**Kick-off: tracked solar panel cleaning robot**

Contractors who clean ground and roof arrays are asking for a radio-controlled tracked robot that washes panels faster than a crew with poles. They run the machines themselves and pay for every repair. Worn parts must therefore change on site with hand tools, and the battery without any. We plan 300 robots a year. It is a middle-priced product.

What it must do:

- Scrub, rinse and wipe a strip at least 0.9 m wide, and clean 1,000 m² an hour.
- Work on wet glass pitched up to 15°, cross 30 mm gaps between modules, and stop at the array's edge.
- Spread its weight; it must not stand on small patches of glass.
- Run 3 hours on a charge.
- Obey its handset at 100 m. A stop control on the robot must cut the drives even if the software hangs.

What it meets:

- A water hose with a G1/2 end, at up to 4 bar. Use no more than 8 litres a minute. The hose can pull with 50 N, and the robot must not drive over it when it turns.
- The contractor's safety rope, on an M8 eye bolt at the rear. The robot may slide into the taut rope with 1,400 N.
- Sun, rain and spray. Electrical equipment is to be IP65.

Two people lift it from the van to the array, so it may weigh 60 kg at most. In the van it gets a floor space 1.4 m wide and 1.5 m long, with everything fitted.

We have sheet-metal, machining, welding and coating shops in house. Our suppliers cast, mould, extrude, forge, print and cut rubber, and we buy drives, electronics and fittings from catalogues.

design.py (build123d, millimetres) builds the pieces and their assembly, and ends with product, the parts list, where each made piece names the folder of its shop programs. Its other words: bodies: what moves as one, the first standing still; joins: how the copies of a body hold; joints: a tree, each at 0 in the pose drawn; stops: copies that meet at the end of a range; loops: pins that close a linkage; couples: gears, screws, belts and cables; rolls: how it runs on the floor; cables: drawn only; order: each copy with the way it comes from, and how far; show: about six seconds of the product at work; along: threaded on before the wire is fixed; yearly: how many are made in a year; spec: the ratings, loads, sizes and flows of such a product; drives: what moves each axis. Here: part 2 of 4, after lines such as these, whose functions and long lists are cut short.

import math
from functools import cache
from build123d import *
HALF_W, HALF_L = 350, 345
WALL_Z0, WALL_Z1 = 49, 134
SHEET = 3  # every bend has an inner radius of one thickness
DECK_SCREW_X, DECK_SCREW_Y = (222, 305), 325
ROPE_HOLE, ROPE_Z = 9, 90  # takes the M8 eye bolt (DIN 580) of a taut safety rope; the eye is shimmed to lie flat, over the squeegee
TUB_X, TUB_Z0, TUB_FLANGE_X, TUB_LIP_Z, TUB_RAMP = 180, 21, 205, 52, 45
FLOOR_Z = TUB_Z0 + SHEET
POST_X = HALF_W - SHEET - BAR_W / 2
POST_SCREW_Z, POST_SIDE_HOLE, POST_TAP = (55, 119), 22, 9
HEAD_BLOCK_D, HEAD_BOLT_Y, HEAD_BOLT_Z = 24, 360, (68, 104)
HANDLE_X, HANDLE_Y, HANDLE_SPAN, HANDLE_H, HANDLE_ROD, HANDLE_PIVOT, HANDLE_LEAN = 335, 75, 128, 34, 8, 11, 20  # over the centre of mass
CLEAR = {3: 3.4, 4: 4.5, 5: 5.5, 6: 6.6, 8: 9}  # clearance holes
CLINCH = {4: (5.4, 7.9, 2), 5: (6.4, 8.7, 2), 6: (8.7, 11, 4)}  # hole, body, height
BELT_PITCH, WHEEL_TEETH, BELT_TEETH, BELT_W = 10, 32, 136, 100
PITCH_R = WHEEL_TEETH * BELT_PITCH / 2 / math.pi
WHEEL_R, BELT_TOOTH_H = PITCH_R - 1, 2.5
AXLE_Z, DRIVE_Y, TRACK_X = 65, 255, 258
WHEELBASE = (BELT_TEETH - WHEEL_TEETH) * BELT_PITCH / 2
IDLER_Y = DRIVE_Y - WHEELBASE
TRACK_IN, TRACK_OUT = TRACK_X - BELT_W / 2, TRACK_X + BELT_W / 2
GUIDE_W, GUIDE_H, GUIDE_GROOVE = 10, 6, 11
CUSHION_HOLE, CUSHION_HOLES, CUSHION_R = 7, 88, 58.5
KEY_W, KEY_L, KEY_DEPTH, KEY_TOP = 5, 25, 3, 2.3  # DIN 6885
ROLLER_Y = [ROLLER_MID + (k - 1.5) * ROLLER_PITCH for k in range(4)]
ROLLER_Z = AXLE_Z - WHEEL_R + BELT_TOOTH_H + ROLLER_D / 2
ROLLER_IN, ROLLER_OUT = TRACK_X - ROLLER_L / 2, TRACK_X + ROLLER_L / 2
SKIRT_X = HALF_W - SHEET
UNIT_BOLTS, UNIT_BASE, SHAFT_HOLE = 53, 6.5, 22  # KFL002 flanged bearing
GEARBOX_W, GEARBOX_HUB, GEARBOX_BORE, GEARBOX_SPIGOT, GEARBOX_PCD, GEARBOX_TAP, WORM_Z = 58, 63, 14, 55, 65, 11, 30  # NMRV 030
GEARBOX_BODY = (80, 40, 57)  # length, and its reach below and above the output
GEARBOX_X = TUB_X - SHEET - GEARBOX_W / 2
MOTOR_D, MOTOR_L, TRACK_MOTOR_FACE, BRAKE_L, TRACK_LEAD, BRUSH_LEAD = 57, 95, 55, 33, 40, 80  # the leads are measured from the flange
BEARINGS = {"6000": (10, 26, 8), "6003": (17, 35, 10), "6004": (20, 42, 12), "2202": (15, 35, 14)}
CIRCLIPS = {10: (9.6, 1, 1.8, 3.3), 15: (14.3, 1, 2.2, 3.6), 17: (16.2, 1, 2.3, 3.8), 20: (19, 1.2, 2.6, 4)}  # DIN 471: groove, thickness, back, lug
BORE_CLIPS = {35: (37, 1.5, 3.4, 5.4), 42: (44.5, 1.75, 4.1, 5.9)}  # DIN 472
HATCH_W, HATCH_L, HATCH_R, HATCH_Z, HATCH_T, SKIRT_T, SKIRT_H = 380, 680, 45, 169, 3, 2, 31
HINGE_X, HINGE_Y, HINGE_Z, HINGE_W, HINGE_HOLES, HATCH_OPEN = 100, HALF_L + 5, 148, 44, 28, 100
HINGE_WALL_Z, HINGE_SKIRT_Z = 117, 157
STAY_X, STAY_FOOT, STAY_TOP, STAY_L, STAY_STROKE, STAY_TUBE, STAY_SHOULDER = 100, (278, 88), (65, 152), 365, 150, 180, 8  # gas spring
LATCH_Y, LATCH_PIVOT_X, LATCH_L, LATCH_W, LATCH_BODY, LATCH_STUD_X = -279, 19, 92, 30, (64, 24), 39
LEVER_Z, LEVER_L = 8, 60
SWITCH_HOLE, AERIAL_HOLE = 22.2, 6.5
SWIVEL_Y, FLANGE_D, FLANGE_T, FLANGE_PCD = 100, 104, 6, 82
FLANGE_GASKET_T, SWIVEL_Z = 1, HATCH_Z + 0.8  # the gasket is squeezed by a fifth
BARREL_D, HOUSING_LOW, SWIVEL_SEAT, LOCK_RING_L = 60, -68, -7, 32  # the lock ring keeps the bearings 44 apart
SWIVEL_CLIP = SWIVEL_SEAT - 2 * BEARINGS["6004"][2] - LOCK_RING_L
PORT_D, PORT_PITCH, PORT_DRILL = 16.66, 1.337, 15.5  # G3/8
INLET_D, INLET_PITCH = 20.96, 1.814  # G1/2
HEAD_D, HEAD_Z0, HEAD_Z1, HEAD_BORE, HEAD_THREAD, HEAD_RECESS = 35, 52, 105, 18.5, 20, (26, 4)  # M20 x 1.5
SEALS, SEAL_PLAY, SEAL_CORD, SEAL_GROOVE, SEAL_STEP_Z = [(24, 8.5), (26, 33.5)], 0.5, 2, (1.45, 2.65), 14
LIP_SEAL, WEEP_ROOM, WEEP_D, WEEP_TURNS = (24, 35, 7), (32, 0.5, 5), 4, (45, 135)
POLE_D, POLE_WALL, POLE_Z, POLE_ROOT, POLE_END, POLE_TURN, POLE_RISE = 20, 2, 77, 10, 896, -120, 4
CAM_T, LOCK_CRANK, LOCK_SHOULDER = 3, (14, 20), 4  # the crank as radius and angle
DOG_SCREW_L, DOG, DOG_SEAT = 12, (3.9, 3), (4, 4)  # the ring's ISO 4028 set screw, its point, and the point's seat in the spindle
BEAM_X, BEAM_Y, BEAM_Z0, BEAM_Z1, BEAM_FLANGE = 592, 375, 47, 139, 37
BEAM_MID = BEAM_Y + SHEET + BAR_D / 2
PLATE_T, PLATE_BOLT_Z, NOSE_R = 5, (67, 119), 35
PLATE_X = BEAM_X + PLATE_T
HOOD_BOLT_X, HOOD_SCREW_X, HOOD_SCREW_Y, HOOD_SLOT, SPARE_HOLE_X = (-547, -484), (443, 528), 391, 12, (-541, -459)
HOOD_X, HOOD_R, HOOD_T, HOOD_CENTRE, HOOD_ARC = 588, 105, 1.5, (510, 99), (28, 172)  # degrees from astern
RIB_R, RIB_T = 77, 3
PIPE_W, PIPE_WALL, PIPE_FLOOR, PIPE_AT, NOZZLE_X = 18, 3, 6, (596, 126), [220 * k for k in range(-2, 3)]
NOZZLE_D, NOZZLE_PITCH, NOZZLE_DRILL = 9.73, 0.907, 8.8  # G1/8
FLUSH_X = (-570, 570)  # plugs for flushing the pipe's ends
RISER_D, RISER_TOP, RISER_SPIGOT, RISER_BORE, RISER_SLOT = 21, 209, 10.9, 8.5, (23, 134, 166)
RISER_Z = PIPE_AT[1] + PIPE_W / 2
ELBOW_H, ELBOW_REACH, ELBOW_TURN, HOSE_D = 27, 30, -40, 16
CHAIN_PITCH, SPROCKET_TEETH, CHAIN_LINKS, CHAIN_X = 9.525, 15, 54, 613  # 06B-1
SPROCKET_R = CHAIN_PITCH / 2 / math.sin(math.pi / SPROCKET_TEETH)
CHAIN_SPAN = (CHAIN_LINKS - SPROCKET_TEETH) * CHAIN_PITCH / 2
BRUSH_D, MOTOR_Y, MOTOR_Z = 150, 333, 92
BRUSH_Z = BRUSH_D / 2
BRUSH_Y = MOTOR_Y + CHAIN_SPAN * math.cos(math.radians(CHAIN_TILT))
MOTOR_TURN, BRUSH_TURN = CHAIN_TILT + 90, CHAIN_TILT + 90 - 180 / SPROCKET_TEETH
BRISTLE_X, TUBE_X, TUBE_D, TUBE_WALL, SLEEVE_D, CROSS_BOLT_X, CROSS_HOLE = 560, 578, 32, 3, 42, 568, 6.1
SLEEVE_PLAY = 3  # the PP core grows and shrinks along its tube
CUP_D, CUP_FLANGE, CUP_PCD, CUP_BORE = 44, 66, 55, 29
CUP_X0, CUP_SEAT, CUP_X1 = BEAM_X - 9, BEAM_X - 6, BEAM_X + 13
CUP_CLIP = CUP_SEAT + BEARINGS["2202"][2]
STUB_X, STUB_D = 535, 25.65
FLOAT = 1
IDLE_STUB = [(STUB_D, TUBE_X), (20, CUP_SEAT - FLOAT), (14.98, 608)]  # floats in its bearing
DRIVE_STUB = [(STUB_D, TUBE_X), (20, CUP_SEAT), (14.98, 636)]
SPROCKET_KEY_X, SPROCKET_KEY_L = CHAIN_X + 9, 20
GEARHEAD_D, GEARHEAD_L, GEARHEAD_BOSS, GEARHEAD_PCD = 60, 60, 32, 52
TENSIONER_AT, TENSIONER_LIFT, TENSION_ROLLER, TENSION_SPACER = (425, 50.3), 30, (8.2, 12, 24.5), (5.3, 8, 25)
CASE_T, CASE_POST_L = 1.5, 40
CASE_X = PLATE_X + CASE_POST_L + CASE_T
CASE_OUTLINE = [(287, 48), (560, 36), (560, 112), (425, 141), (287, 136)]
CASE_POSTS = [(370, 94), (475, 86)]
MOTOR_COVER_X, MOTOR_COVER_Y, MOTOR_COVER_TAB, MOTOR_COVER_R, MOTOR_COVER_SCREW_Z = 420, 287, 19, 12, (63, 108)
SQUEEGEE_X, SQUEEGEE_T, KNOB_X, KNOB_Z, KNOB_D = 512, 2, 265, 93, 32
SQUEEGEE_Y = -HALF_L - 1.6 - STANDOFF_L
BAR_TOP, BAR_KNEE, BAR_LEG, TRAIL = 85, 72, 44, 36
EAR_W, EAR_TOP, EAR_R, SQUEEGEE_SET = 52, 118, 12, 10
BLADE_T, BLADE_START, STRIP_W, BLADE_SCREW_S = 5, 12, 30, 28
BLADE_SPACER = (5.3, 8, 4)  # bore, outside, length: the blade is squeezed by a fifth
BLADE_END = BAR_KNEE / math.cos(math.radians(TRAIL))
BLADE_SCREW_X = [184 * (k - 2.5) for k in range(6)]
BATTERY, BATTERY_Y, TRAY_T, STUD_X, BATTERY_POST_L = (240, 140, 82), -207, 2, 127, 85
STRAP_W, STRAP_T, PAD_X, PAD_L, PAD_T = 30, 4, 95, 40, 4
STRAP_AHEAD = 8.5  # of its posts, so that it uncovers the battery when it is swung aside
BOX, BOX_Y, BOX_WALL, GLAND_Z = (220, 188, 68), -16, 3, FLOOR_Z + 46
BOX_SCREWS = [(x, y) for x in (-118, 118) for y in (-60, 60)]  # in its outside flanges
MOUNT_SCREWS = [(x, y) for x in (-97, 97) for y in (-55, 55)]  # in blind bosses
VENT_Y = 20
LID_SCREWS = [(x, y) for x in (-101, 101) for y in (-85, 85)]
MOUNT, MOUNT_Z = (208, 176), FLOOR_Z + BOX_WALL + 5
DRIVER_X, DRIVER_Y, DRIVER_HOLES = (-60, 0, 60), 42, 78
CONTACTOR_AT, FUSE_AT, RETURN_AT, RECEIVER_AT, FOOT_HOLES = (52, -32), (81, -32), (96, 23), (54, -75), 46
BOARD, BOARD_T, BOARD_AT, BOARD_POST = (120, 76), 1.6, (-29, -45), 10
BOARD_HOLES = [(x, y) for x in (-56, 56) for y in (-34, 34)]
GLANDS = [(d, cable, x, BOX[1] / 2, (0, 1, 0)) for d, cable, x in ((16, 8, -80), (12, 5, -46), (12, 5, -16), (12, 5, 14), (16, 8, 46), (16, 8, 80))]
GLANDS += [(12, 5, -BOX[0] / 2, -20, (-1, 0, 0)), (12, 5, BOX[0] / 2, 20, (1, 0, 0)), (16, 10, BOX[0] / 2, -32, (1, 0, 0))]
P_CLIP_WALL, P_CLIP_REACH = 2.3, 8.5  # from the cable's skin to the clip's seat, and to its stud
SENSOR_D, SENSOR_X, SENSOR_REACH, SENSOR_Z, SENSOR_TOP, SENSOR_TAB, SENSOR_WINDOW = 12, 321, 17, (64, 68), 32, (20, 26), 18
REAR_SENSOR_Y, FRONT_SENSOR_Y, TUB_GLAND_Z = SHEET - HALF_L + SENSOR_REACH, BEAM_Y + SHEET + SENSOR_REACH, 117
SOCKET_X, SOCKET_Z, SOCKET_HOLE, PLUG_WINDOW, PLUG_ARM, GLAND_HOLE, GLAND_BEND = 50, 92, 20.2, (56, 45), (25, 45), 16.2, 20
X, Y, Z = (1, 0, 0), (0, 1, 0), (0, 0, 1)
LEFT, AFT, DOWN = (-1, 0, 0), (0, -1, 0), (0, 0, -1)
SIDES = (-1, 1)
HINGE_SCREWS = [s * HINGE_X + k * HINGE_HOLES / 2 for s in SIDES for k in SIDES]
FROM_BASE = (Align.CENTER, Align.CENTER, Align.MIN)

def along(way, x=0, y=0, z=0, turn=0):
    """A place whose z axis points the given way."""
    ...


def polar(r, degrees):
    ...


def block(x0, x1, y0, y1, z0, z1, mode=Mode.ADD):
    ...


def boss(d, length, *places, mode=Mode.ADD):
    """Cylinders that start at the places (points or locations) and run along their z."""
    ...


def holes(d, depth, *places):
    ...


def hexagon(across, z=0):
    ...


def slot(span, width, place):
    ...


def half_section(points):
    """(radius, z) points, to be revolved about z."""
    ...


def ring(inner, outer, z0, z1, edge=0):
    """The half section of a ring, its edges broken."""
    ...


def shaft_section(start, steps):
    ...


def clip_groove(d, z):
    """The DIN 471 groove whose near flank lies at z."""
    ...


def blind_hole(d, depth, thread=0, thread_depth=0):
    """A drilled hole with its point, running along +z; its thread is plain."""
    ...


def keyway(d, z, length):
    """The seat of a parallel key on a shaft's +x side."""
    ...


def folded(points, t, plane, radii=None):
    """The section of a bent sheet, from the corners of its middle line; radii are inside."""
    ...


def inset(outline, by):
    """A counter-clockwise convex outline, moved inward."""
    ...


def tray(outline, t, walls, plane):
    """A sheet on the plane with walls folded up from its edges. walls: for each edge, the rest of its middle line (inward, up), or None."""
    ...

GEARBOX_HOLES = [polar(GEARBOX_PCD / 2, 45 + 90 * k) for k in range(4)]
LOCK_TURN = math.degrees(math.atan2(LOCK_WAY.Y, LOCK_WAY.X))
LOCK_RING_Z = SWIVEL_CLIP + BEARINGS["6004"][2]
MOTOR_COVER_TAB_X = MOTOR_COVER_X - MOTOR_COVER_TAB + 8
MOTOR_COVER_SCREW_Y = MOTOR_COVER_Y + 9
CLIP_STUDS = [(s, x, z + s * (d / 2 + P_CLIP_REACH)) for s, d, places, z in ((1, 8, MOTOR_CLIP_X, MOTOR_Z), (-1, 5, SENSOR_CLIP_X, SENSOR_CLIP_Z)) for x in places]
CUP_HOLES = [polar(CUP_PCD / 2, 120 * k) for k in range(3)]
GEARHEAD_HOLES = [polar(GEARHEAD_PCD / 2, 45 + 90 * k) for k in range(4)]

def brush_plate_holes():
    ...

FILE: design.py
@cache
def make_end_plate():
    """x forward and y up."""
    top, bottom = ((BRUSH_Y + y, BRUSH_Z + z) for y, z in (polar(NOSE_R, 74), polar(NOSE_R, -94)))
    with BuildPart() as plate:
        with BuildSketch():
            with BuildLine():
                Polyline(top, (BEAM_Y + BEAM_FLANGE, BEAM_Z1), (BEAM_Y, BEAM_Z1), (BEAM_Y, BEAM_Z0), (BEAM_Y + BEAM_FLANGE, BEAM_Z0), bottom)
                ThreePointArc(bottom, (BRUSH_Y + NOSE_R, BRUSH_Z), top)
            make_face()
        extrude(amount=PLATE_T)
        brush_plate_holes()
    return plate.part


@cache
def make_drive_plate():
    """Carries the motor and the chain's tensioner, and fills the chain case."""
    with BuildPart() as plate:
        with BuildSketch():
            Polygon(*inset(CASE_OUTLINE, CASE_T + 0.4), align=None)
            fillet(vertices(), 3)
            with Locations((TENSIONER_AT[0], TENSIONER_AT[1] + TENSIONER_LIFT / 2)):
                SlotCenterToCenter(TENSIONER_LIFT, CLEAR[5], rotation=90, mode=Mode.SUBTRACT)
        extrude(amount=PLATE_T)
        brush_plate_holes()
        holes(GEARHEAD_BOSS + 0.3, PLATE_T, (MOTOR_Y, MOTOR_Z))
        holes(CLEAR[5], PLATE_T, *[(MOTOR_Y + y, MOTOR_Z + z) for y, z in GEARHEAD_HOLES])
        holes(5, PLATE_T, *CASE_POSTS)
        holes(CLEAR[4], PLATE_T, *[(MOTOR_COVER_SCREW_Y, z) for z in MOTOR_COVER_SCREW_Z])
    return plate.part


@cache
def make_tension_roller():
    """Turns on a spacer that its screw clamps to the drive plate."""
    bore, outside, length = TENSION_ROLLER
    with BuildPart() as roller:
        revolve(ring(bore, outside, 0, length), Axis.Z)
    return roller.part


def cup_bore():
    seat, length = BEARINGS["2202"][1] / 2, CUP_X1 - CUP_X0
    return [(seat + 0.5, length), (seat, length - 0.5), (seat, CUP_SEAT - CUP_X0), (CUP_BORE / 2, CUP_SEAT - CUP_X0), (CUP_BORE / 2, 0)]


@cache
def make_bearing_housing():
    flange, length, clip = BEAM_X - CUP_X0, CUP_X1 - CUP_X0, CUP_CLIP - CUP_X0
    with BuildPart() as housing:
        revolve(half_section(cup_bore() + [(CUP_FLANGE / 2, 0), (CUP_FLANGE / 2, flange), (CUP_D / 2, flange), (CUP_D / 2, length - 1), (CUP_D / 2 - 1, length)]),
            Axis.Z)
        revolve(ring(33, BORE_CLIPS[35][0], clip, clip + 1.6), Axis.Z, mode=Mode.SUBTRACT)
        holes(CLEAR[4], flange, *CUP_HOLES)
    return housing.part


@cache
def make_brush_tube():
    with BuildPart() as tube:
        revolve(ring(TUBE_D - 2 * TUBE_WALL, TUBE_D, -TUBE_X, TUBE_X), Axis.Z)
        holes(CROSS_HOLE, TUBE_D, *[along(X, -TUBE_D / 2, 0, s * CROSS_BOLT_X) for s in SIDES])
    return tube.part


def stub(steps):
    revolve(shaft_section(STUB_X, steps), Axis.Z)
    holes(CROSS_HOLE, TUBE_D, along(X, -TUBE_D / 2, 0, CROSS_BOLT_X - STUB_X))


@cache
def make_idle_stub():
    with BuildPart() as shaft:
        stub(IDLE_STUB)
        revolve(clip_groove(15, CUP_CLIP + FLOAT - STUB_X), Axis.Z, mode=Mode.SUBTRACT)
    return shaft.part


@cache
def make_drive_stub():
    with BuildPart() as shaft:
        stub(DRIVE_STUB)
        revolve(clip_groove(15, CUP_CLIP - STUB_X), Axis.Z, mode=Mode.SUBTRACT)
        keyway(15, SPROCKET_KEY_X - STUB_X, SPROCKET_KEY_L)
    return shaft.part


def hood_sector(inner, outer, start, end):
    """Part of a ring about the hood's axis; degrees from +x, which is forward."""
    with BuildSketch() as sector:
        with BuildLine():
            arcs = [CenterArc((0, 0), r, start, end - start) for r in (inner, outer)]
            for k in (0, 1):
                Line(arcs[0] @ k, arcs[1] @ k)
        make_face()
    return sector.sketch


@cache
def make_hood():
    """Rolled about the x axis, with a flat flange at the rear."""
    r, (start, end) = HOOD_R - HOOD_T / 2, (180 - a for a in HOOD_ARC)
    flange_z = BEAM_Z1 + HOOD_T / 2 - HOOD_CENTRE[1]
    foot, tip = Vector(polar(r, start)), Vector(polar(r, end))
    knee = foot - Vector(polar(1, start - 90)) * ((foot.Y - flange_z) / math.sin(math.radians(start - 90)))
    apex = polar(r / math.cos(math.radians(start - end) / 2), (start + end) / 2)
    line = [(BEAM_Y + 2 - HOOD_CENTRE[0], flange_z), (knee.X, knee.Y), apex, tuple(tip + Vector(polar(6, end - 90)))[:2]]
    with BuildPart() as hood:
        extrude(folded(line, HOOD_T, Plane.YZ, [HOOD_T, HOOD_R - HOOD_T]), HOOD_X, both=True)
        holes(CLEAR[5], 2 * HOOD_T, *[(x, HOOD_SCREW_Y - HOOD_CENTRE[0], flange_z - HOOD_T) for x in HOOD_SCREW_X])
        for x in HOOD_BOLT_X:
            extrude(slot(HOOD_SLOT, CLEAR[5], Pos(x - HOOD_SLOT / 3, HOOD_SCREW_Y - HOOD_CENTRE[0], flange_z - HOOD_T)), 2 * HOOD_T, mode=Mode.SUBTRACT)
        width, *edges_at = RISER_SLOT
        extrude(Plane.YZ * hood_sector(RIB_R, HOOD_R + 5, *sorted(180 - a for a in edges_at)), width / 2, both=True, mode=Mode.SUBTRACT)
    return hood.part


@cache
def make_hood_rib():
    with BuildPart() as rib:
        extrude(hood_sector(RIB_R, HOOD_R - HOOD_T, 180 - HOOD_ARC[1], 180 - HOOD_ARC[0]), RIB_T, dir=Z)
    return rib.part


PIPE_BORE, PIPE_BORE_Z, PIPE_R = (PIPE_W - 2 * PIPE_WALL, PIPE_W - PIPE_WALL - PIPE_FLOOR), (PIPE_FLOOR - PIPE_WALL) / 2, 0.5


@cache
def make_spray_pipe():
    """An extrusion whose thick floor takes the nozzles' whole thread. The ribs close its ends."""
    with BuildPart() as pipe:
        with BuildSketch(Plane.YZ):
            RectangleRounded(PIPE_W, PIPE_W, PIPE_R)
            with Locations((0, PIPE_BORE_Z)):
                RectangleRounded(*PIPE_BORE, PIPE_R, mode=Mode.SUBTRACT)
        extrude(amount=HOOD_X - RIB_T, both=True)
        holes(NOZZLE_D, PIPE_W / 2, *[(x, 0, -PIPE_W / 2) for x in (*NOZZLE_X, *FLUSH_X)])
        holes(RISER_SPIGOT + 0.1, PIPE_WALL, (0, 0, PIPE_W / 2 - PIPE_WALL))
    return pipe.part


RISER_TAP, RISER_DRILL = 11, 16


@cache
def make_riser():
    h, r, spigot = RISER_TOP - RISER_Z, RISER_D / 2, RISER_SPIGOT / 2
    with BuildPart() as riser:
        revolve(half_section([(RISER_BORE / 2, -PIPE_WALL), (spigot, -PIPE_WALL), (spigot, 0), (r, 0), (r, h), (RISER_BORE / 2, h)]), Axis.Z)
        with Locations(along(DOWN, 0, 0, h)):
            add(blind_hole(PORT_DRILL, RISER_DRILL, PORT_D, RISER_TAP), mode=Mode.SUBTRACT)  # G3/8
    return riser.part


@cache
def make_chain_case():
    """Its outer face is x = 0."""
    depth = CASE_X - BEAM_X - 0.5
    with BuildPart() as case:
        tray([(-y, z) for y, z in CASE_OUTLINE[::-1]], CASE_T, [[(CASE_T / 2, depth)]] * len(CASE_OUTLINE), Plane((0, 0, 0), AFT, LEFT))
        holes(CLEAR[5], CASE_T, *[along(LEFT, 0, y, z) for y, z in CASE_POSTS])
    return case.part


@cache
def make_motor_cover():
    """Its rear face is y = 0. The top curls down to the left wall; a tab lies on the beam and a short return on the drive plate."""
    mid, depth, r, corner = CASE_T / 2, BEAM_Y - MOTOR_COVER_Y, MOTOR_COVER_R, MOTOR_COVER_R + 4
    outline = [(-BEAM_X, WALL_Z0), (-MOTOR_COVER_X, WALL_Z0), (-MOTOR_COVER_X, WALL_Z1 - corner), (-MOTOR_COVER_X - corner, WALL_Z1), (-BEAM_X, WALL_Z1)]
    plain, left, top = [(mid, depth - 0.5)], MOTOR_COVER_X + mid, WALL_Z1 - mid
    with BuildPart() as cover:
        tray(outline, CASE_T, [plain, [(mid, depth - mid), (-MOTOR_COVER_TAB, depth - mid)], None, plain, [(mid, 15)]], Plane((0, 0, 0), LEFT, Y))
        curl = [(left + corner + 1, top), (left, top), (left, top - corner + 0.4)]
        extrude(folded(curl, CASE_T, Plane.XZ.offset(-2.5 * CASE_T), [r]), depth - 0.5 - 2.5 * CASE_T, dir=Y)
        with BuildSketch(Plane.XZ):  # the rear face fills the curl
            with Locations((left + mid + r, top - mid - r)):
                Circle(r - mid - mid)
                Rectangle(2 * r - 2 * CASE_T, r, align=(Align.CENTER, Align.MAX))
                Rectangle(r, 2 * r - 2 * CASE_T, align=(Align.MIN, Align.CENTER))
        extrude(amount=-CASE_T)
        holes(CLEAR[4], CASE_T, *[along(AFT, MOTOR_COVER_TAB_X, depth, z) for z in MOTOR_COVER_SCREW_Z])
        holes(CLINCH[4][0], CASE_T, *[along(LEFT, BEAM_X, MOTOR_COVER_SCREW_Y - MOTOR_COVER_Y, z) for z in MOTOR_COVER_SCREW_Z])
    return cover.part


# ---- Squeegee. The bar's front face is y = 0; on its trailing leg y runs up the leg and z stands off its front face.
LEG = Pos(0, 0, BAR_KNEE) * Rot(90 - TRAIL, 0, 0)


@cache
def make_squeegee_bar():
    mid = SQUEEGEE_T / 2
    knee = (-mid, BAR_KNEE + mid * math.tan(math.radians(TRAIL / 2)))
    toe = (LEG * Pos(0, -BAR_LEG, mid)).position
    with BuildPart() as bar:
        extrude(folded([(-mid, BAR_TOP - 8), knee, (toe.Y, toe.Z)], SQUEEGEE_T, Plane.YZ), SQUEEGEE_X, both=True)
        with BuildSketch(Plane.XZ):
            with Locations((0, BAR_TOP - 4.5)):
                Rectangle(2 * SQUEEGEE_X, 9)
            fillet(vertices().group_by(Axis.Y)[-1], 7)
            with Locations(*[(s * KNOB_X, (BAR_TOP + EAR_TOP) / 2) for s in SIDES]):
                Rectangle(EAR_W, EAR_TOP - BAR_TOP)
            fillet([v for v in vertices() if abs(abs(v.X) - KNOB_X) < EAR_W], EAR_R)
            with Locations(*[(s * KNOB_X, KNOB_Z) for s in SIDES]):
                SlotCenterToCenter(2 * SQUEEGEE_SET, CLEAR[6], rotation=90, mode=Mode.SUBTRACT)
        extrude(amount=SQUEEGEE_T)
        holes(CLEAR[5], SQUEEGEE_T, *[LEG * Pos(x, -BLADE_SCREW_S) for x in BLADE_SCREW_X])
    return bar.part


@cache
def make_squeegee_blade():
    with BuildPart() as blade:
        block(-SQUEEGEE_X, SQUEEGEE_X, BLADE_SCREW_S - BLADE_END - SQUEEGEE_T * math.tan(math.radians(TRAIL)), BLADE_SCREW_S - BLADE_START, 0, BLADE_T)
        holes(BLADE_SPACER[1] + 0.5, BLADE_T, *[(x, 0) for x in BLADE_SCREW_X])
    return blade.part


@cache
def make_clamp_strip():
    with BuildPart() as strip:
        with BuildSketch():
            RectangleRounded(2 * SQUEEGEE_X, STRIP_W, 10)
        extrude(amount=SQUEEGEE_T)
        holes(CLEAR[5], SQUEEGEE_T, *[(x, 0) for x in BLADE_SCREW_X])
    return strip.part


# ---- Bay
@cache
def make_battery_tray():
    mid, side = TRAY_T / 2, BATTERY[1] / 2 + 2 * TRAY_T - 1
    with BuildPart() as battery_tray:
        extrude(folded([(-side, 30), (-side, mid), (side, mid), (side, 30)], TRAY_T, Plane.YZ), STUD_X + 14, both=True)
        holes(CLEAR[6], TRAY_T, *[(s * STUD_X, 0) for s in SIDES])
    return battery_tray.part


@cache
def make_battery_strap():
    """With both wing nuts slackened it swings forward about the left post; nothing comes loose."""
    with BuildPart() as strap:
        with BuildSketch():
            with Locations((0, STRAP_AHEAD)):
                RectangleRounded(2 * STUD_X + STRAP_W, STRAP_W, 8)
            with Locations((STUD_X, -STRAP_W / 2)):
                SlotCenterToCenter(STRAP_W, CLEAR[6] + 0.4, rotation=90, mode=Mode.SUBTRACT)
        extrude(amount=STRAP_T)
        holes(CLEAR[6], STRAP_T, (-STUD_X, 0))
    return strap.part


@cache
def make_battery_pad():
    with BuildPart() as pad:
        Box(PAD_L, STRAP_W, PAD_T, align=FROM_BASE)
    return pad.part


GEAR_SCREWS = [(x, DRIVER_Y + s * DRIVER_HOLES / 2) for x in DRIVER_X for s in SIDES] + [(x, y + s * FOOT_HOLES / 2) for x, y in (CONTACTOR_AT, FUSE_AT, RETURN_AT)
    for s in SIDES]
BOARD_POSTS = [(BOARD_AT[0] + x, BOARD_AT[1] + y) for x, y in BOARD_HOLES]


@cache
def make_mounting_plate():
    with BuildPart() as plate:
        with BuildSketch():
            Rectangle(*MOUNT)
            chamfer(vertices(), 18)
        extrude(amount=SHEET)
        holes(CLEAR[4], SHEET, *MOUNT_SCREWS)
        holes(3, SHEET, *GEAR_SCREWS)
        holes(4.2, SHEET, *BOARD_POSTS)
    return plate.part


@cache
def make_controller_board():
    with BuildPart() as board:
        Box(*BOARD, BOARD_T, align=FROM_BASE)
        holes(3.2, BOARD_T, *BOARD_HOLES)
    return board.part


# ---- Standard parts
CAP_HEAD = {3: (5.5, 2.5), 4: (7, 3), 5: (8.5, 4), 6: (10, 5), 8: (13, 6)}  # head, key
WASHERS = {5: (5.3, 10, 1), 6: (6.4, 12, 1.6), 8: (8.4, 16, 1.6), 10: (10.5, 20, 2)}
LARGE_WASHERS = {5: (5.3, 15, 1), 6: (6.4, 18, 1.6)}
BUTTON_HEAD = {5: (9.5, 2.75, 3), 8: (14, 4.4, 5)}  # head, height, key
LOCK_NUTS = {4: (7, 3.2, 5), 5: (8, 4.7, 6.2), 6: (10, 5.2, 7), 10: (16, 8.4, 11.4)}


@cache
def cap_screw(m, length):
    r, key = CAP_HEAD[m][0] / 2, CAP_HEAD[m][1]
    with BuildPart() as screw:
        revolve(half_section([(0, -length), (0.38 * m, -length), (m / 2, 0.12 * m - length), (m / 2, 0), (r, 0), (r, 0.9 * m), (r - 0.1 * m, m), (0, m)]), Axis.Z)
        extrude(hexagon(key, 0.45 * m), m, mode=Mode.SUBTRACT)
    return screw.part


@cache
def button_screw(m, length):
    d, h, key = BUTTON_HEAD[m]
    rim, crown = (d / 2, 0.15 * h), (0.22 * d, h)
    with BuildPart() as screw:
        with BuildSketch(Plane.XZ):
            with BuildLine():
                Polyline(crown, (0, h), (0, -length), (0.38 * m, -length), (m / 2, 0.12 * m - length), (m / 2, 0), (d / 2, 0), rim)
                ThreePointArc(rim, (0.39 * d, 0.6 * h), crown)
            make_face()
        revolve(axis=Axis.Z)
        extrude(hexagon(key, 0.3 * h), h, mode=Mode.SUBTRACT)
    return screw.part


@cache
def set_screw(m, length):
    with BuildPart() as screw:
        revolve(half_section([(0, -length), (0.38 * m, -length), (m / 2, 0.12 * m - length), (m / 2, 0), (0, 0)]), Axis.Z)
        extrude(hexagon(m / 2, -m / 2), m, mode=Mode.SUBTRACT)
    return screw.part


@cache
def dog_screw(m, length):
    r, shoulder = DOG[0] / 2, DOG[1] - length
    with BuildPart() as screw:
        revolve(half_section([(0, -length), (r - 0.3, -length), (r, 0.3 - length), (r, shoulder), (0.38 * m, shoulder), (m / 2, shoulder + 0.12 * m), (m / 2, 0), (0, 0)]), Axis.Z)
        extrude(hexagon(m / 2, -m / 2), m, mode=Mode.SUBTRACT)
    return screw.part


@cache
def washer(bore, outside, t):
    with BuildPart() as disc:
        revolve(ring(bore, outside, 0, t), Axis.Z)
    return disc.part


@cache
def nut(m, across, height, collar=0):
    with BuildPart() as hex_nut:
        extrude(hexagon(across), height)
        if collar:
            boss(0.93 * across, collar, (0, 0))
        holes(m, height + collar, (0, 0))
    return hex_nut.part


@cache
def wing_nut():
    with BuildPart() as wings:
        boss(12, 7, (0, 0))
        with BuildSketch(Plane.XZ):
            Polygon((-5, 2), (5, 2), (15, 9), (15, 15), (8, 15), (4, 7), (-4, 7), (-8, 15), (-15, 15), (-15, 9), align=None)
        extrude(amount=1.3, both=True)
        holes(6, 16, (0, 0))
    return wings.part


@cache
def clinch_nut(m):
    hole, body, height = CLINCH[m]
    with BuildPart() as clinch:
        revolve(half_section([(m / 2, -0.9), (hole / 2, -0.9), (hole / 2, 0), (body / 2, 0), (body / 2, height), (m / 2, height)]), Axis.Z)
    return clinch.part


@cache
def clinch_stud(m, length):
    with BuildPart() as stud:
        revolve(half_section([(0, 0), (m / 2, 0), (m / 2, length - 0.6), (m / 2 - 0.6, length), (0, length)]), Axis.Z)
    return stud.part


@cache
def bearing_ring(name, outer):
    bore, outside, width = BEARINGS[name]
    split = bore + 0.32 * (outside - bore)
    with BuildPart() as race:
        revolve(ring(split + 0.4, outside, 0, width, 0.3) if outer else ring(bore, split, 0, width, 0.3), Axis.Z)
    return race.part


@cache
def shaft_clip(d):
    groove, t, back, lug = CIRCLIPS[d]
    with BuildPart() as clip:
        boss(groove + 1.6 * back, t, (0, 0.2 * back))
        block(-1.4 * lug, 1.4 * lug, -groove, 0, 0, t)
        boss(groove + 2 * lug, t, (0, 0), mode=Mode.INTERSECT)
        holes(groove, t, (0, 0))
        block(-0.4 * lug, 0.4 * lug, -groove, 0, 0, t, Mode.SUBTRACT)
    return clip.part


@cache
def bore_clip(d):
    groove, t, back, lug = BORE_CLIPS[d]
    with BuildPart() as clip:
        boss(groove, t, (0, 0))
        holes(groove - 1.6 * back, t, (0, -0.2 * back))
        block(-1.5 * lug, 1.5 * lug, -groove, lug + 1 - groove / 2, 0, t)
        boss(groove, t, (0, 0), mode=Mode.INTERSECT)
        block(-0.6 * lug, 0.6 * lug, -groove, 0, 0, t, Mode.SUBTRACT)
    return clip.part


@cache
def shoulder_screw(shoulder):
    with BuildPart() as screw:
        revolve(half_section([(0, -9.5), (2, -9.5), (2.5, -9), (2.5, 0), (3, 0), (3, shoulder), (5, shoulder), (5, shoulder + 4.5), (0, shoulder + 4.5)]), Axis.Z)
        extrude(hexagon(3, shoulder + 2), 3, mode=Mode.SUBTRACT)
    return screw.part


@cache
def parallel_key(length):
    with BuildPart() as key:
        extrude(slot(length - KEY_W, KEY_W, Location()), KEY_W)
    return key.part


@cache
def o_ring(bore):
    with BuildPart() as seal:
        Torus((bore + SEAL_CORD) / 2, SEAL_CORD / 2)
    return seal.part


@cache
def lip_seal():
    """Its open side faces +z."""
    bore, outside, w = LIP_SEAL
    a, b = bore / 2, outside / 2
    with BuildPart() as seal:
        revolve(half_section([(a + 1.5, 0), (b, 0), (b, w - 0.7), (b - 0.4, w), (b - 1.5, w), (b - 1.5, 2), (a + 2.5, 2), (a + 2.5, w - 0.5), (a + 1.5, w - 0.5),
            (a, w - 1.8), (a, w - 2.2), (a + 1.5, 2)]), Axis.Z)
    return seal.part


@cache
def gland(m, cable):
    across, height = {12: (15, 21), 16: (19, 25)}[m]
    r = 0.555 * across
    with BuildPart() as body:
        revolve(half_section([(0, -8), (m / 2, -8), (m / 2, 5.5), (r, 5.5), (r, height - 5), (0.4 * across, height), (0, height)]), Axis.Z)
        extrude(hexagon(across), 3.5)
        holes(cable + 0.4, height + 8, (0, 0, -8))
    return body.part


@cache
def elbow_gland():
    """M16; the cable leaves along -x."""
    neck, arm = (0, 0, -8), along(LEFT, -GLAND_BEND, 0, 3.5 + GLAND_BEND)
    with BuildPart() as body:
        extrude(hexagon(19), 3.5)
        boss(21, 20, arm)
        for d, mode in ((16, Mode.ADD), (8.6, Mode.SUBTRACT)):
            boss(d, 11.5, neck, mode=mode)
            with BuildSketch(Plane.XY.offset(3.5)):
                Circle(d / 2)
            revolve(axis=Axis((-GLAND_BEND, 0, 3.5), AFT), revolution_arc=90, mode=mode)
        holes(8.6, 20, arm)
    return body.part


@cache
def hexagon_post(m, across, length, stud):
    """Its stud points to -z; the other end is tapped."""
    with BuildPart() as post:
        extrude(hexagon(across), length)
        boss(m, stud, (0, 0, -stud))
        holes(m, 12, (0, 0, length - 12))
    return post.part


# ---- Bought units of the tracks
def on_belt(s, r):
    """The point s along the pitch line from the top of the idler, at the radius r."""
    half = WHEELBASE + math.pi * PITCH_R
    if s >= half:
        x, y = on_belt(s - half, r)
        return WHEELBASE - x, -y
    if s < WHEELBASE:
        return s, r
    x, y = polar(r, 90 - math.degrees((s - WHEELBASE) / PITCH_R))
    return WHEELBASE + x, y


@cache
def track_belt():
    flanks = [(-2.65, 0), (-1.74, BELT_TOOTH_H), (1.74, BELT_TOOTH_H), (2.65, 0)]
    teeth = [on_belt((k + 0.5) * BELT_PITCH + u, WHEEL_R - h) for k in range(BELT_TEETH) for u, h in flanks]
    with BuildPart() as belt:
        with BuildSketch():
            with Locations((WHEELBASE / 2, 0)):
                SlotCenterToCenter(WHEELBASE, 2 * AXLE_Z)
            Polygon(*teeth, align=None, mode=Mode.SUBTRACT)
            with Locations(*[on_belt(k * BELT_TEETH * BELT_PITCH / CUSHION_HOLES, CUSHION_R) for k in range(CUSHION_HOLES)]):
                Circle(CUSHION_HOLE / 2, mode=Mode.SUBTRACT)
        extrude(amount=BELT_W / 2, both=True)
        with BuildSketch():  # the guide ridge
            with Locations((WHEELBASE / 2, 0)):
                SlotCenterToCenter(WHEELBASE, 2 * PITCH_R)
                SlotCenterToCenter(WHEELBASE, 2 * (WHEEL_R - GUIDE_H), mode=Mode.SUBTRACT)
        extrude(amount=GUIDE_W / 2, both=True)
    return belt.part

@cache
def worm_gearbox():
    """The hollow shaft lies along x, the worm above it; it mounts on either face."""
    half, hub, (length, below, above) = GEARBOX_W / 2, along(X, -GEARBOX_HUB / 2), GEARBOX_BODY
    with BuildPart() as case:
        with BuildSketch(Plane.YZ):
            with Locations((0, (above - below) / 2)):
                RectangleRounded(length, below + above, 6)
        extrude(amount=half - 1, both=True)
        boss(GEARBOX_PCD + 10, GEARBOX_W, along(X, -half))
        boss(GEARBOX_SPIGOT, GEARBOX_HUB, hub)
        boss(46, TRACK_MOTOR_FACE, along(AFT, 0, 0, WORM_Z))
        with BuildSketch(Plane(along(Y, 0, -TRACK_MOTOR_FACE, WORM_Z))):
            RectangleRounded(MOTOR_D, MOTOR_D, 9)
        extrude(amount=7)
        holes(25.4, GEARBOX_HUB, hub)
        holes(6, GEARBOX_TAP, *[along((-s, 0, 0), s * half, y, z) for s in SIDES for y, z in GEARBOX_HOLES])
    return case.part


@cache
def worm_gearbox_output():
    with BuildPart() as output:
        revolve(ring(GEARBOX_BORE, 25, -GEARBOX_HUB / 2, GEARBOX_HUB / 2, 0.4), Axis.Z)
        block(0, GEARBOX_BORE / 2 + KEY_TOP, -KEY_W / 2, KEY_W / 2, -GEARBOX_HUB, GEARBOX_HUB, Mode.SUBTRACT)
    return output.part


@cache
def brushless_motor(lead):
    """Its flange lies on z = 0; the lead leaves along +x."""
    with BuildPart() as motor:
        with BuildSketch():
            RectangleRounded(MOTOR_D, MOTOR_D, 9)
        extrude(amount=8)
        boss(MOTOR_D - 1, MOTOR_L, (0, 0))
        boss(MOTOR_D, 8, (0, 0, MOTOR_L - 8))
        boss(13, MOTOR_D / 2 + 5, along(X, 0, 0, lead))
    return motor.part


@cache
def motor_brake():
    with BuildPart() as brake:
        revolve(half_section([(0, 0), (27, 0), (27, BRAKE_L - 4), (23, BRAKE_L), (0, BRAKE_L)]), Axis.Z)
    return brake.part


@cache
def flanged_bearing():
    with BuildPart() as housing:
        with BuildSketch():
            Polygon((-UNIT_BOLTS / 2 - 3, -6.3), (-8, -17), (8, -17), (UNIT_BOLTS / 2 + 3, -6.3), (UNIT_BOLTS / 2 + 3, 6.3), (8, 17), (-8, 17),
                (-UNIT_BOLTS / 2 - 3, 6.3), align=None)
            with Locations((-UNIT_BOLTS / 2, 0), (UNIT_BOLTS / 2, 0)):
                Circle(7.5)
        extrude(amount=UNIT_BASE)
        boss(38, 12, (0, 0))
        holes(24.4, 12, (0, 0))
        holes(7, 12, (-UNIT_BOLTS / 2, 0), (UNIT_BOLTS / 2, 0))
    return housing.part


@cache
def flanged_bearing_insert():
    with BuildPart() as insert:
        revolve(ring(15, 24, 1, 20, 0.4), Axis.Z)
        holes(4, 13, along(X, 0, 0, 16))
    return insert.part


@cache
def handle_foot():
    with BuildPart() as foot:
        revolve(half_section([(0, 0), (8.5, 0), (8.5, 2), (7, 3), (7, HANDLE_PIVOT + 4), (5, HANDLE_PIVOT + 6), (0, HANDLE_PIVOT + 6)]), Axis.Z)
        block(-9, 9, -2.1, 2.1, HANDLE_PIVOT - 4, HANDLE_PIVOT + 6, Mode.SUBTRACT)
        holes(5, 6, (0, 0))
        holes(3, 16, along(Y, 0, -8, HANDLE_PIVOT))
    return foot.part


@cache
def handle_bail():
    """It folds about the y axis."""
    y = HANDLE_SPAN / 2
    with BuildPart() as bail:
        with BuildLine(Plane.YZ) as path:
            FilletPolyline((-y, 10), (-y, HANDLE_H), (y, HANDLE_H), (y, 10), radius=10)
        with BuildSketch(Plane((0, -y, 10))):
            Circle(HANDLE_ROD / 2)
        sweep(path=path.line)
        for s in SIDES:
            block(-3.4, 3.4, s * y - 2, s * y + 2, 0, 11)
            boss(8, 4, along(Y, 0, s * y - 2))
            boss(2.9, 13, along(Y, 0, s * y - 6.5))
    return bail.part


@cache
def star_knob():
    with BuildPart() as knob:
        revolve(half_section([(0, 0), (6, 0), (7, 10), (KNOB_D / 2, 11), (KNOB_D / 2, 18), (11, 20.5), (0, 21)]), Axis.Z)
        holes(11, 12, *[(*polar(KNOB_D / 2 + 2.8, k * 360 / 7), 10) for k in range(7)])
        holes(7, 12, (0, 0))
    return knob.part


@cache
def star_knob_stud():
    with BuildPart() as stud:
        boss(7, 12, (0, 0))
        boss(6, 16, (0, 0, -16))
    return stud.part


# ---- Bought units of the hatch
HINGE_WALL, HINGE_SKIRT = HALF_L - HINGE_Y, HATCH_L / 2 - HINGE_Y


@cache
def hinge_fixed_leaf():
    """The pin is the x axis."""
    half = HINGE_W / 2
    with BuildPart() as leaf:
        block(-half, half, HINGE_WALL, HINGE_WALL + 4, -39, -7)
        for s in SIDES:
            block(s * 10, s * half, HINGE_WALL, HINGE_WALL + 4, -7, 0)
            boss(10, half - 10, along((s, 0, 0), s * 10))
        boss(4, HINGE_W, along(X, -half))
        holes(CLEAR[5], 4, *[along(Y, s * HINGE_HOLES / 2, HINGE_WALL, HINGE_WALL_Z - HINGE_Z) for s in SIDES])
    return leaf.part


@cache
def hinge_moving_leaf():
    half = HINGE_W / 2
    with BuildPart() as leaf:
        block(-half, half, HINGE_SKIRT, HINGE_SKIRT + 4.5, 2, 16)
        block(-9.8, 9.8, HINGE_SKIRT, 0, 0, 5)
        boss(10, 19.6, along(X, -9.8))
        with Locations(Rot(HATCH_OPEN, 0, 0) * Pos(0, HINGE_WALL + 6.5, -7)):  # the lug that meets the fixed leaf
            Box(19.6, 5, 14)
        holes(4.1, HINGE_W, along(X, -half))
        holes(CLEAR[4], 5, *[along(Y, s * HINGE_HOLES / 2, HINGE_SKIRT, HINGE_SKIRT_Z - HINGE_Z) for s in SIDES])
    return leaf.part


def stay_eye():
    boss(12, 6, (0, 0, -3))
    block(0, 16, -4.5, 4.5, -3, 3)
    holes(6.1, 6, (0, 0, -3))


@cache
def gas_spring_tube():
    """Its eye is at the origin, and it runs along x."""
    with BuildPart() as tube:
        stay_eye()
        boss(15, STAY_TUBE, along(X, 16))
        holes(6.2, STAY_TUBE, along(X, 22))
    return tube.part


@cache
def gas_spring_rod():
    with BuildPart() as rod:
        stay_eye()
        boss(6, STAY_L - STAY_STROKE - 40, along(X, 16))
    return rod.part


CAM_Z = WALL_Z1 - SHEET - HATCH_Z


@cache
def latch_housing():
    with BuildPart() as housing:
        with BuildSketch():
            SlotOverall(LATCH_L, LATCH_W)
        extrude(amount=5)
        chamfer(edges().group_by(Axis.Z)[-1], 2)
        with BuildSketch():
            RectangleRounded(*LATCH_BODY, 2)
        extrude(amount=-16)
        boss(4, 12, *[(s * LATCH_STUD_X, 0, -12) for s in SIDES])
        block(-42, LATCH_PIVOT_X, -9.5, 9.5, 1, 5, Mode.SUBTRACT)
        block(-28, 6, -9.5, 9.5, -11, 1, Mode.SUBTRACT)
        holes(24, 4, (LATCH_PIVOT_X, 0, 1))
        holes(14.2, 17, (LATCH_PIVOT_X, 0, -16))
    return housing.part


@cache
def latch_spindle():
    with BuildPart() as spindle:
        boss(14, 1 - CAM_Z, (0, 0, CAM_Z))
        block(-4, 4, -3, 3, 0, LEVER_Z + 4)
        boss(3.9, 18, along(Y, 0, -9, LEVER_Z))
        block(-4, 4, -4, 4, CAM_Z - 2.8, CAM_Z)
        holes(5, 14, (0, 0, CAM_Z - 3))
    return spindle.part


@cache
def latch_cam():
    with BuildPart() as cam:
        block(-9, 9, -39, 9, -CAM_T, 0)
        extrude(slot(LOCK_CRANK[0], 13, Rot(0, 0, LOCK_CRANK[1]) * Pos(LOCK_CRANK[0] / 2, 0, -CAM_T)), CAM_T)  # the lug for a rod
        holes(5.2, CAM_T, (*polar(*LOCK_CRANK), -CAM_T))
        with BuildSketch(Plane.XZ.offset(20)):  # the ramp that draws the hatch down
            Polygon((-9, 0), (-9, -2.5), (3, 0), align=None)
        extrude(amount=20, mode=Mode.SUBTRACT)
        Box(8.1, 8.1, 8, mode=Mode.SUBTRACT)
    return cam.part


@cache
def latch_lever():
    """It folds about the y axis."""
    with BuildPart() as lever:
        with BuildSketch():
            RectangleRounded(14, 18, 3)
        extrude(amount=LEVER_L)
        chamfer(edges().group_by(Axis.Z)[-1], 2)
        boss(14, 18, along(Y, 0, -9))
        block(-8, 8, -3.1, 3.1, -8, 8, Mode.SUBTRACT)
        holes(4, 18, along(Y, 0, -9))
    return lever.part


@cache
def stop_button():
    """Its cap stands proud of the bezel, for the palm; the back is potted."""
    with BuildPart() as button:
        revolve(half_section([(0, -30), (10, -30), (10, -16), (11, -16), (11, 0), (19, 0), (19, 2), (17, 3.5), (14, 3.5), (14, 2), (12, 2), (12, 6.5), (9, 8),
            (0, 8)]), Axis.Z)
    return button.part


@cache
def main_switch():
    """The back is potted."""
    with BuildPart() as switch:
        revolve(half_section([(0, -30), (10, -30), (10, -16), (11, -16), (11, 2), (12.5, 2), (12.5, 4), (10, 4), (10, 6), (8, 7), (0, 7)]), Axis.Z)
    return switch.part


GUARD_PIVOT = (0, 18, 5)


@cache
def guard_base():
    with BuildPart() as base:
        block(-18, 18, -18, 21, 0, 2)
        for s in SIDES:
            block(s * 8.2, s * 13, 15.5, 21, 2, 8)
        boss(1.9, 26, along(X, -13, *GUARD_PIVOT[1:]))
        holes(SWITCH_HOLE, 2, (0, 0))
    return base.part


@cache
def guard_flap():
    with BuildPart() as flap:
        block(-17, 17, -17, 15, 2, 15)
        block(-15.5, 15.5, -15.5, 13.5, 2, 13.5, Mode.SUBTRACT)
        block(-8, 8, 14, 18, 3, 7)
        boss(5, 16, along(X, -8, *GUARD_PIVOT[1:]))
        holes(2, 16, along(X, -8, *GUARD_PIVOT[1:]))
    return flap.part


@cache
def aerial_socket():
    with BuildPart() as socket:
        boss(6.35, 22, (0, 0, -12))
        extrude(hexagon(9), 3)
        extrude(hexagon(9, 9), 10)
    return socket.part


@cache
def aerial_stub():
    with BuildPart() as stub_aerial:
        boss(8, 7, (0, 0))
        boss(8, 42, along(X, -4, 0, 4.5))
    return stub_aerial.part


@cache
def screw_plug(d, length, key, collar=0, collar_h=0):
    with BuildPart() as plug:
        boss(d, length, (0, 0, -length))
        if collar:
            boss(collar, collar_h, (0, 0))
        extrude(hexagon(key, collar_h - 5), 5, mode=Mode.SUBTRACT)
    return plug.part


FITTING_L = 32


@cache
def push_in_fitting():
    with BuildPart() as fitting:
        revolve(half_section([(0, -8), (PORT_D / 2, -8), (PORT_D / 2, 0), (11, 0), (11, FITTING_L - 4), (10, FITTING_L - 4), (10, FITTING_L), (0, FITTING_L)]),
            Axis.Z)
        extrude(hexagon(22.5), 7)
        holes(11, 20, (0, 0, -8))
        holes(HOSE_D + 0.2, FITTING_L, (0, 0, 8))
    return fitting.part


@cache
def elbow_stud():
    with BuildPart() as stud:
        boss(PORT_D, 8, (0, 0, -8))
        extrude(hexagon(22), 6)
        holes(11, 14, (0, 0, -8))
    return stud.part


@cache
def elbow_body():
    with BuildPart() as body:
        revolve(half_section([(0, 6), (11, 6), (11, ELBOW_H + 8), (8, ELBOW_H + 11), (0, ELBOW_H + 11)]), Axis.Z)
        boss(24, ELBOW_REACH - 4, along(X, 0, 0, ELBOW_H))
        boss(21, ELBOW_REACH, along(X, 0, 0, ELBOW_H))
        with BuildSketch(Plane.XZ):  # the web with its fixing eye
            Polygon((10, 7), (17, 7), (22, 12), (22, 17), (10, 17), align=None)
            with Locations((15.5, 11.5)):
                Circle(2, mode=Mode.SUBTRACT)
        extrude(amount=3, both=True)
        holes(11, ELBOW_H, (0, 0, 6))
        holes(10, 9, along(X, 0, 0, ELBOW_H))
        holes(HOSE_D + 0.2, ELBOW_REACH, along(X, 8, 0, ELBOW_H))
    return body.part


@cache
def hose_coupling():
    """A solder socket for the pole, and a G1/2 female thread for the supply hose."""
    with BuildPart() as coupling:
        revolve(half_section([(0, -14), (12.5, -14), (12.5, 23), (11.5, 24), (0, 24)]), Axis.Z)
        extrude(hexagon(26, -3), 12)
        holes(POLE_D + 0.1, 14, (0, 0, -14))
        holes(14, 24, (0, 0))
        holes(INLET_D, 14, (0, 0, 10))
    return coupling.part


# ---- Bought units of the brush head
@cache
def brush_sleeve():
    """Six tufted segments of twenty rows, each turned half a row from the last."""
    segments, rows = 6, 20
    length = 2 * BRISTLE_X / segments
    with BuildPart() as sleeve:
        boss(SLEEVE_D, 2 * TUBE_X, (0, 0, -TUBE_X))
        for k in range(segments):
            tufts = [polar(r, (j + k / 2) * 360 / rows + a) for j in range(rows) for r, a in ((22, -4), (BRUSH_D / 2, -3.5), (BRUSH_D / 2, 3.5), (22, 4))]
            with BuildSketch(Plane.XY.offset(k * length - BRISTLE_X + 1)):
                Polygon(*tufts, align=None)
            extrude(amount=length - 2)
        holes(TUBE_D + 0.2, 2 * TUBE_X, (0, 0, -TUBE_X))
        for way, d in ((X, 10.2), (LEFT, 15)):  # the cross bolts' heads drive it by open slots; their nuts have room for a socket
            for s in SIDES:
                extrude(slot(2 * (TUBE_X - CROSS_BOLT_X + SLEEVE_PLAY), d, along(way, 0, 0, s * TUBE_X, 90)), SLEEVE_D, mode=Mode.SUBTRACT)
    return sleeve.part


@cache
def gearhead():
    with BuildPart() as case:
        boss(GEARHEAD_D, GEARHEAD_L, (0, 0, -GEARHEAD_L))
        boss(GEARHEAD_BOSS, 3, (0, 0))
        holes(15.4, 23, (0, 0, -20))
        holes(5, 12, *[(x, y, -12) for x, y in GEARHEAD_HOLES])
    return case.part


@cache
def gearhead_shaft():
    with BuildPart() as shaft:
        boss(14.98, SPROCKET_KEY_X - BEAM_X + 33, (0, 0, -19.5))
        keyway(15, SPROCKET_KEY_X - BEAM_X, SPROCKET_KEY_L)
    return shaft.part


@cache
def sprocket():
    """06B-1, 15 teeth; a tooth gap and the keyway point along +x."""
    with BuildPart() as wheel:
        with BuildSketch(Plane.XY.offset(-2.65)):
            Circle(24.85)
            with PolarLocations(SPROCKET_R, SPROCKET_TEETH):
                Circle(3.22, mode=Mode.SUBTRACT)
                Polygon((-1, -3), (3, -4.6), (3, 4.6), (-1, 3), align=None, mode=Mode.SUBTRACT)
        extrude(amount=5.3)
        boss(34, 25, (0, 0, -2.65))
        holes(15, 25, (0, 0, -2.65))
        block(0, 7.5 + KEY_TOP, -KEY_W / 2, KEY_W / 2, -3, 23, Mode.SUBTRACT)
        holes(5, 18, along(X, 0, 0, 12.5))
    return wheel.part


@cache
def roller_chain():
    run, pins = CHAIN_SPAN / CHAIN_PITCH, []
    for k in range(CHAIN_LINKS // 2):
        x, y = polar(SPROCKET_R, 90 - max(k - run, 0) * 360 / SPROCKET_TEETH)
        pins.append(Vector(min(k, run) * CHAIN_PITCH + x, y))
    pins += [Vector(CHAIN_SPAN, 0) - p for p in pins]
    links = [Location((p + q) / 2, (0, 0, math.degrees(math.atan2(q.Y - p.Y, q.X - p.X)))) for p, q in zip(pins, pins[1:] + pins[:1])]
    with BuildPart() as chain:
        for first, z in ((0, 2.86), (0, -4.26), (1, 4.26), (1, -5.66)):
            with BuildSketch(Plane.XY.offset(z)):
                with Locations(*links[first::2]):
                    SlotCenterToCenter(CHAIN_PITCH, 8.2 - first * 0.4)
            extrude(amount=1.4)
        boss(6.35, 5.72, *[p - Vector(0, 0, 2.86) for p in pins])
        boss(3.28, 13.5, *[p - Vector(0, 0, 6.75) for p in pins])  # riveted pins, ISO 606
    return chain.part


@cache
def nozzle():
    """Its slit, and so its fan, lies along x; it is set so on thread tape."""
    with BuildPart() as jet:
        boss(NOZZLE_D, 6, (0, 0, -6))
        extrude(hexagon(12), 6)
        boss(9, 5, (0, 0, 6))
        holes(5, 14, (0, 0, -6))
        holes(1.5, 17, (0, 0, -6))
        block(-5, 5, -0.6, 0.6, 9.5, 11, Mode.SUBTRACT)
    return jet.part


# ---- Bought electrics
@cache
def battery():
    with BuildPart() as pack:
        with BuildSketch():
            RectangleRounded(*BATTERY[:2], 8)
        extrude(amount=BATTERY[2])
        chamfer(edges().group_by(Axis.Z)[-1], 3)
        holes(16.1, 10, along(LEFT, BATTERY[0] / 2, 45, 50))
        with BuildSketch(Plane.XY.offset(BATTERY[2])):  # its handle, folded flat
            with Locations((0, -40)):
                RectangleRounded(116, 44, 8)
            with Locations((0, -34)):
                Rectangle(96, 36, mode=Mode.SUBTRACT)
        extrude(amount=8)
        boss(22, 10, (-92, -45, BATTERY[2]))  # the cap of its charging socket
    return pack.part


@cache
def battery_plug():
    with BuildPart() as plug:
        boss(16, 9.5, (0, 0, -9.5))
        boss(22, 22, (0, 0))
        boss(15, 22, along(X, 0, 0, 12))
    return plug.part


@cache
def control_box():
    w, l, h = BOX
    with BuildPart() as box:
        with BuildSketch():
            RectangleRounded(w, l, 8)
        extrude(amount=h)
        with BuildSketch(Plane.XY.offset(BOX_WALL)):
            RectangleRounded(w - 2 * BOX_WALL, l - 2 * BOX_WALL, 5)
        extrude(amount=h, mode=Mode.SUBTRACT)
        boss(14, 20, *[(x, y, h - 20) for x, y in LID_SCREWS])
        holes(4, 14, *[(x, y, h - 14) for x, y in LID_SCREWS])
        boss(13, MOUNT_Z - FLOOR_Z, *MOUNT_SCREWS)
        block(-w / 2 - 16, w / 2 + 16, -l / 2 + 20, l / 2 - 20, 0, BOX_WALL)
        holes(4, MOUNT_Z - FLOOR_Z - 2, *[(x, y, 2) for x, y in MOUNT_SCREWS])
        holes(CLEAR[5], BOX_WALL, *BOX_SCREWS)
        holes(12, BOX_WALL, along(X, -w / 2, VENT_Y, GLAND_Z - FLOOR_Z))
        for m, _, x, y, way in GLANDS:
            holes(m, BOX_WALL, along(way, x, y, GLAND_Z - FLOOR_Z) * Pos(0, 0, -BOX_WALL))
    return box.part


@cache
def control_box_lid():
    with BuildPart() as lid:
        with BuildSketch():
            RectangleRounded(*BOX[:2], 8)
        extrude(amount=3)
        holes(CLEAR[4], 3, *LID_SCREWS)
    return lid.part


@cache
def vent_plug():
    with BuildPart() as vent:
        boss(12, 6, (0, 0, -6))
        extrude(hexagon(16), 6)
    return vent.part


@cache
def footed_unit(w, l, h, span):
    """A case on a foot with two screw holes."""
    with BuildPart() as unit:
        block(-w / 2, w / 2, -span / 2 - 4, span / 2 + 4, 0, 3)
        block(-w / 2, w / 2, -l / 2, l / 2, 3, h)
        holes(CLEAR[3], 3, (0, -span / 2), (0, span / 2))
    return unit.part


@cache
def motor_driver():
    with BuildPart() as driver:
        add(footed_unit(54, 68, 19, DRIVER_HOLES))
        block(-26, 26, -33, -22, 19, 34)  # pluggable terminals
        for x in range(-21, 22, 7):
            block(x - 1, x + 1, -12, 33, 19, 24)  # fins
    return driver.part


@cache
def cable_clip(d):
    """The cable runs along x."""
    with BuildPart() as clip:
        block(-9, 9, -9, 9, 0, 2)
        block(-4, 4, -d / 2 - 2, d / 2 + 2, 2, d + 4)
        holes(d + 0.4, 8, along(X, -4, 0, d / 2 + 2.5))
        block(-4, 4, -0.3 * d, 0.3 * d, d / 2 + 2.5, d + 4, Mode.SUBTRACT)
    return clip.part


@cache
def p_clip(d):
    """Its stud is the z axis; the cable runs along x."""
    r, reach = d / 2 + P_CLIP_WALL, d / 2 + P_CLIP_REACH
    with BuildPart() as clip:
        with BuildSketch(Plane.YZ):
            Polygon((-6, 0), (reach, 0), (reach, 1.6), (-6, 1.6), align=None)
            with Locations((reach, r)):
                Circle(r)
                Circle(d / 2 + 0.2, mode=Mode.SUBTRACT)
        extrude(amount=6, both=True)
        holes(5.3, 1.6, (0, 0))
    return clip.part


@cache
def receiver():
    with BuildPart() as unit:
        Box(37, 23, 13, align=FROM_BASE)
    return unit.part


@cache
def edge_sensor():
    """It looks along -z."""
    with BuildPart() as sensor:
        revolve(half_section([(0, -11), (4.5, -11), (4.5, -12), (SENSOR_D / 2, -12), (SENSOR_D / 2, SENSOR_TOP - 8), (4, SENSOR_TOP - 5), (4, SENSOR_TOP),
            (0, SENSOR_TOP)]), Axis.Z)
    return sensor.part


@cache
def panel_socket():
    with BuildPart() as socket:
        revolve(half_section([(0, -9), (10, -9), (10, -2.5), (12, -2.5), (12, 0), (10, 0), (10, 15), (8, 15), (8, 4), (0, 4)]), Axis.Z)
    return socket.part


@cache
def cable_plug():
    """Its cable leaves along +x."""
    reach, z = PLUG_ARM
    with BuildPart() as plug:
        revolve(half_section([(0, 4), (7.9, 4), (7.9, 15), (10, 15), (10, 8), (12, 8), (12, 20), (9, 20), (9, z + 6), (6, z + 9), (0, z + 9)]), Axis.Z)
        boss(13, reach, along(X, 0, 0, z))
    return plug.part


@cache
def sensor_socket():
    with BuildPart() as socket:
        revolve(half_section([(0, -9), (7, -9), (7, -3), (10, -3), (10, 0), (8, 0), (8, 10), (6, 10), (6, 1), (0, 1)]), Axis.Z)
    return socket.part


@cache
def sensor_plug():
    """A lead is moulded into each arm."""
    reach, z = PLUG_ARM
    with BuildPart() as plug:
        revolve(half_section([(0, 2), (6, 2), (6, 10), (7.5, 10), (7.5, 22), (7, 22), (7, z + 5), (5, z + 7), (0, z + 7)]), Axis.Z)
        boss(9, 2 * reach, along(X, -reach, 0, z))
    return plug.part


# ---- Where the copies stand; left comes before right, and rear before front
def both(x, spots, out=1, turn=0):
    """Places at -x and +x that point outward, or inward."""
    return [along((s * out, 0, 0), s * x, y, z, turn * s) for s in SIDES for y, z in spots]


def key_place(d):
    return along(X, d / 2 - KEY_DEPTH, 0, 0, 90)


DRIVE_AXLE, IDLER, BRUSH_AXLE = [(DRIVE_Y, AXLE_Z)], [(IDLER_Y, AXLE_Z)], [(BRUSH_Y, BRUSH_Z)]
ROLLERS = [(y, ROLLER_Z) for y in ROLLER_Y]
HEAD_BOLTS, PLATE_BOLTS = [(HEAD_BOLT_Y, z) for z in HEAD_BOLT_Z], [(BEAM_MID, z) for z in PLATE_BOLT_Z]
UNIT_HOLES = [(DRIVE_Y + e * UNIT_BOLTS / 2, AXLE_Z) for e in SIDES]
DECK_SCREWS = [(s * x, e * DECK_SCREW_Y) for e in SIDES for s in SIDES for x in DECK_SCREW_X]
HINGES = [Pos(s * HINGE_X, HINGE_Y, HINGE_Z) for s in SIDES]
TRACK_MOTORS = [along(AFT, s * GEARBOX_X, DRIVE_Y - TRACK_MOTOR_FACE, AXLE_Z + WORM_Z, 90 + 90 * s) for s in SIDES]
BEARING_INSERTS = both(SKIRT_X, DRIVE_AXLE, -1, 90)
IDLER_BEARINGS = both(TRACK_IN + 10, IDLER, -1) + both(TRACK_OUT - 10, IDLER)
ROLLER_BEARINGS = both(ROLLER_IN + 8, ROLLERS, -1) + both(ROLLER_OUT - 8, ROLLERS)
SENSORS = [Pos(s * SENSOR_X, y, z) for y, z in zip((REAR_SENSOR_Y, FRONT_SENSOR_Y), SENSOR_Z) for s in SIDES]
TUB_GLANDS = [(REAR_SENSOR_Y, TUB_GLAND_Z)]
SENSOR_SOCKET, MOTOR_SOCKET = (along(Y, s * SOCKET_X, HALF_L - SHEET, SOCKET_Z) for s in SIDES)
P_CLIPS = [along(Y, x, BEAM_Y + SHEET, z, 90 - 90 * s) for s, x, z in CLIP_STUDS]
TENSIONER = along(X, PLATE_X, *TENSIONER_AT)
LATCH_AXIS, SWIVEL = Pos(LATCH_PIVOT_X, LATCH_Y, HATCH_Z), Pos(0, SWIVEL_Y, SWIVEL_Z)
SWIVEL_BEARINGS = [SWIVEL * along(DOWN, 0, 0, z) for z in (SWIVEL_SEAT, SWIVEL_CLIP + 12)]
SWIVEL_HEAD = SWIVEL * Pos(0, 0, HEAD_Z0) * Rot(0, 0, POLE_TURN)
LOCK_RING_AT = SWIVEL * Pos(0, 0, LOCK_RING_Z) * Rot(0, 0, LOCK_TURN)
BRUSH, MOTOR_AXIS = along(X, 0, BRUSH_Y, BRUSH_Z, BRUSH_TURN), along(X, 0, MOTOR_Y, MOTOR_Z, MOTOR_TURN)
ELBOW = Pos(0, PIPE_AT[0], RISER_TOP) * Rot(0, 0, ELBOW_TURN)
BLADE = Pos(0, SQUEEGEE_Y) * LEG * Pos(0, -BLADE_SCREW_S)
STAY_WAY = Vector(0, *STAY_FOOT) - Vector(0, *STAY_TOP)
STAY_ENDS = [Location(Plane((STAY_X, *end), STAY_WAY * s, X)) for end, s in ((STAY_TOP, 1), (STAY_FOOT, -1))]
KNOBS = [along(AFT, s * KNOB_X, SQUEEGEE_Y - SQUEEGEE_T, KNOB_Z) for s in SIDES]

PLACES = {
    # Chassis
    "Tub": [Location()],
    "Rear wall": [Pos(0, -HALF_L)],
    "Front wall": [Pos(0, HALF_L) * Rot(0, 0, 180)],
    "Hatch rim": [Pos(0, 0, WALL_Z1)],
    "Rope anchor": [Pos(0, SHEET - HALF_L, ROPE_Z)],
    "Sensor tab": SENSORS,
    "Deck nut": [along(DOWN, x, y, WALL_Z1 - SHEET) for x, y in DECK_SCREWS],
    "Hinge nut": [along(AFT, x, HALF_L - SHEET, HINGE_WALL_Z) for x in HINGE_SCREWS],
    "Standoff nut": [along(Y, s * KNOB_X, SHEET - HALF_L, KNOB_Z) for s in SIDES],
    "Box nut": [along(DOWN, x, BOX_Y + y, TUB_Z0) for x, y in BOX_SCREWS],
    "Battery stud": [Pos(s * STUD_X, BATTERY_Y, TUB_Z0) for s in SIDES],
    "Corner post": [Pos(s * POST_X, SHEET - HALF_L) for s in SIDES],
    "Corner screw": [along(AFT, s * POST_X, -HALF_L, z) for s in SIDES for z in POST_SCREW_Z],
    "Front post": [Pos(s * POST_X, HALF_L - SHEET) * Rot(0, 0, 180) for s in SIDES],
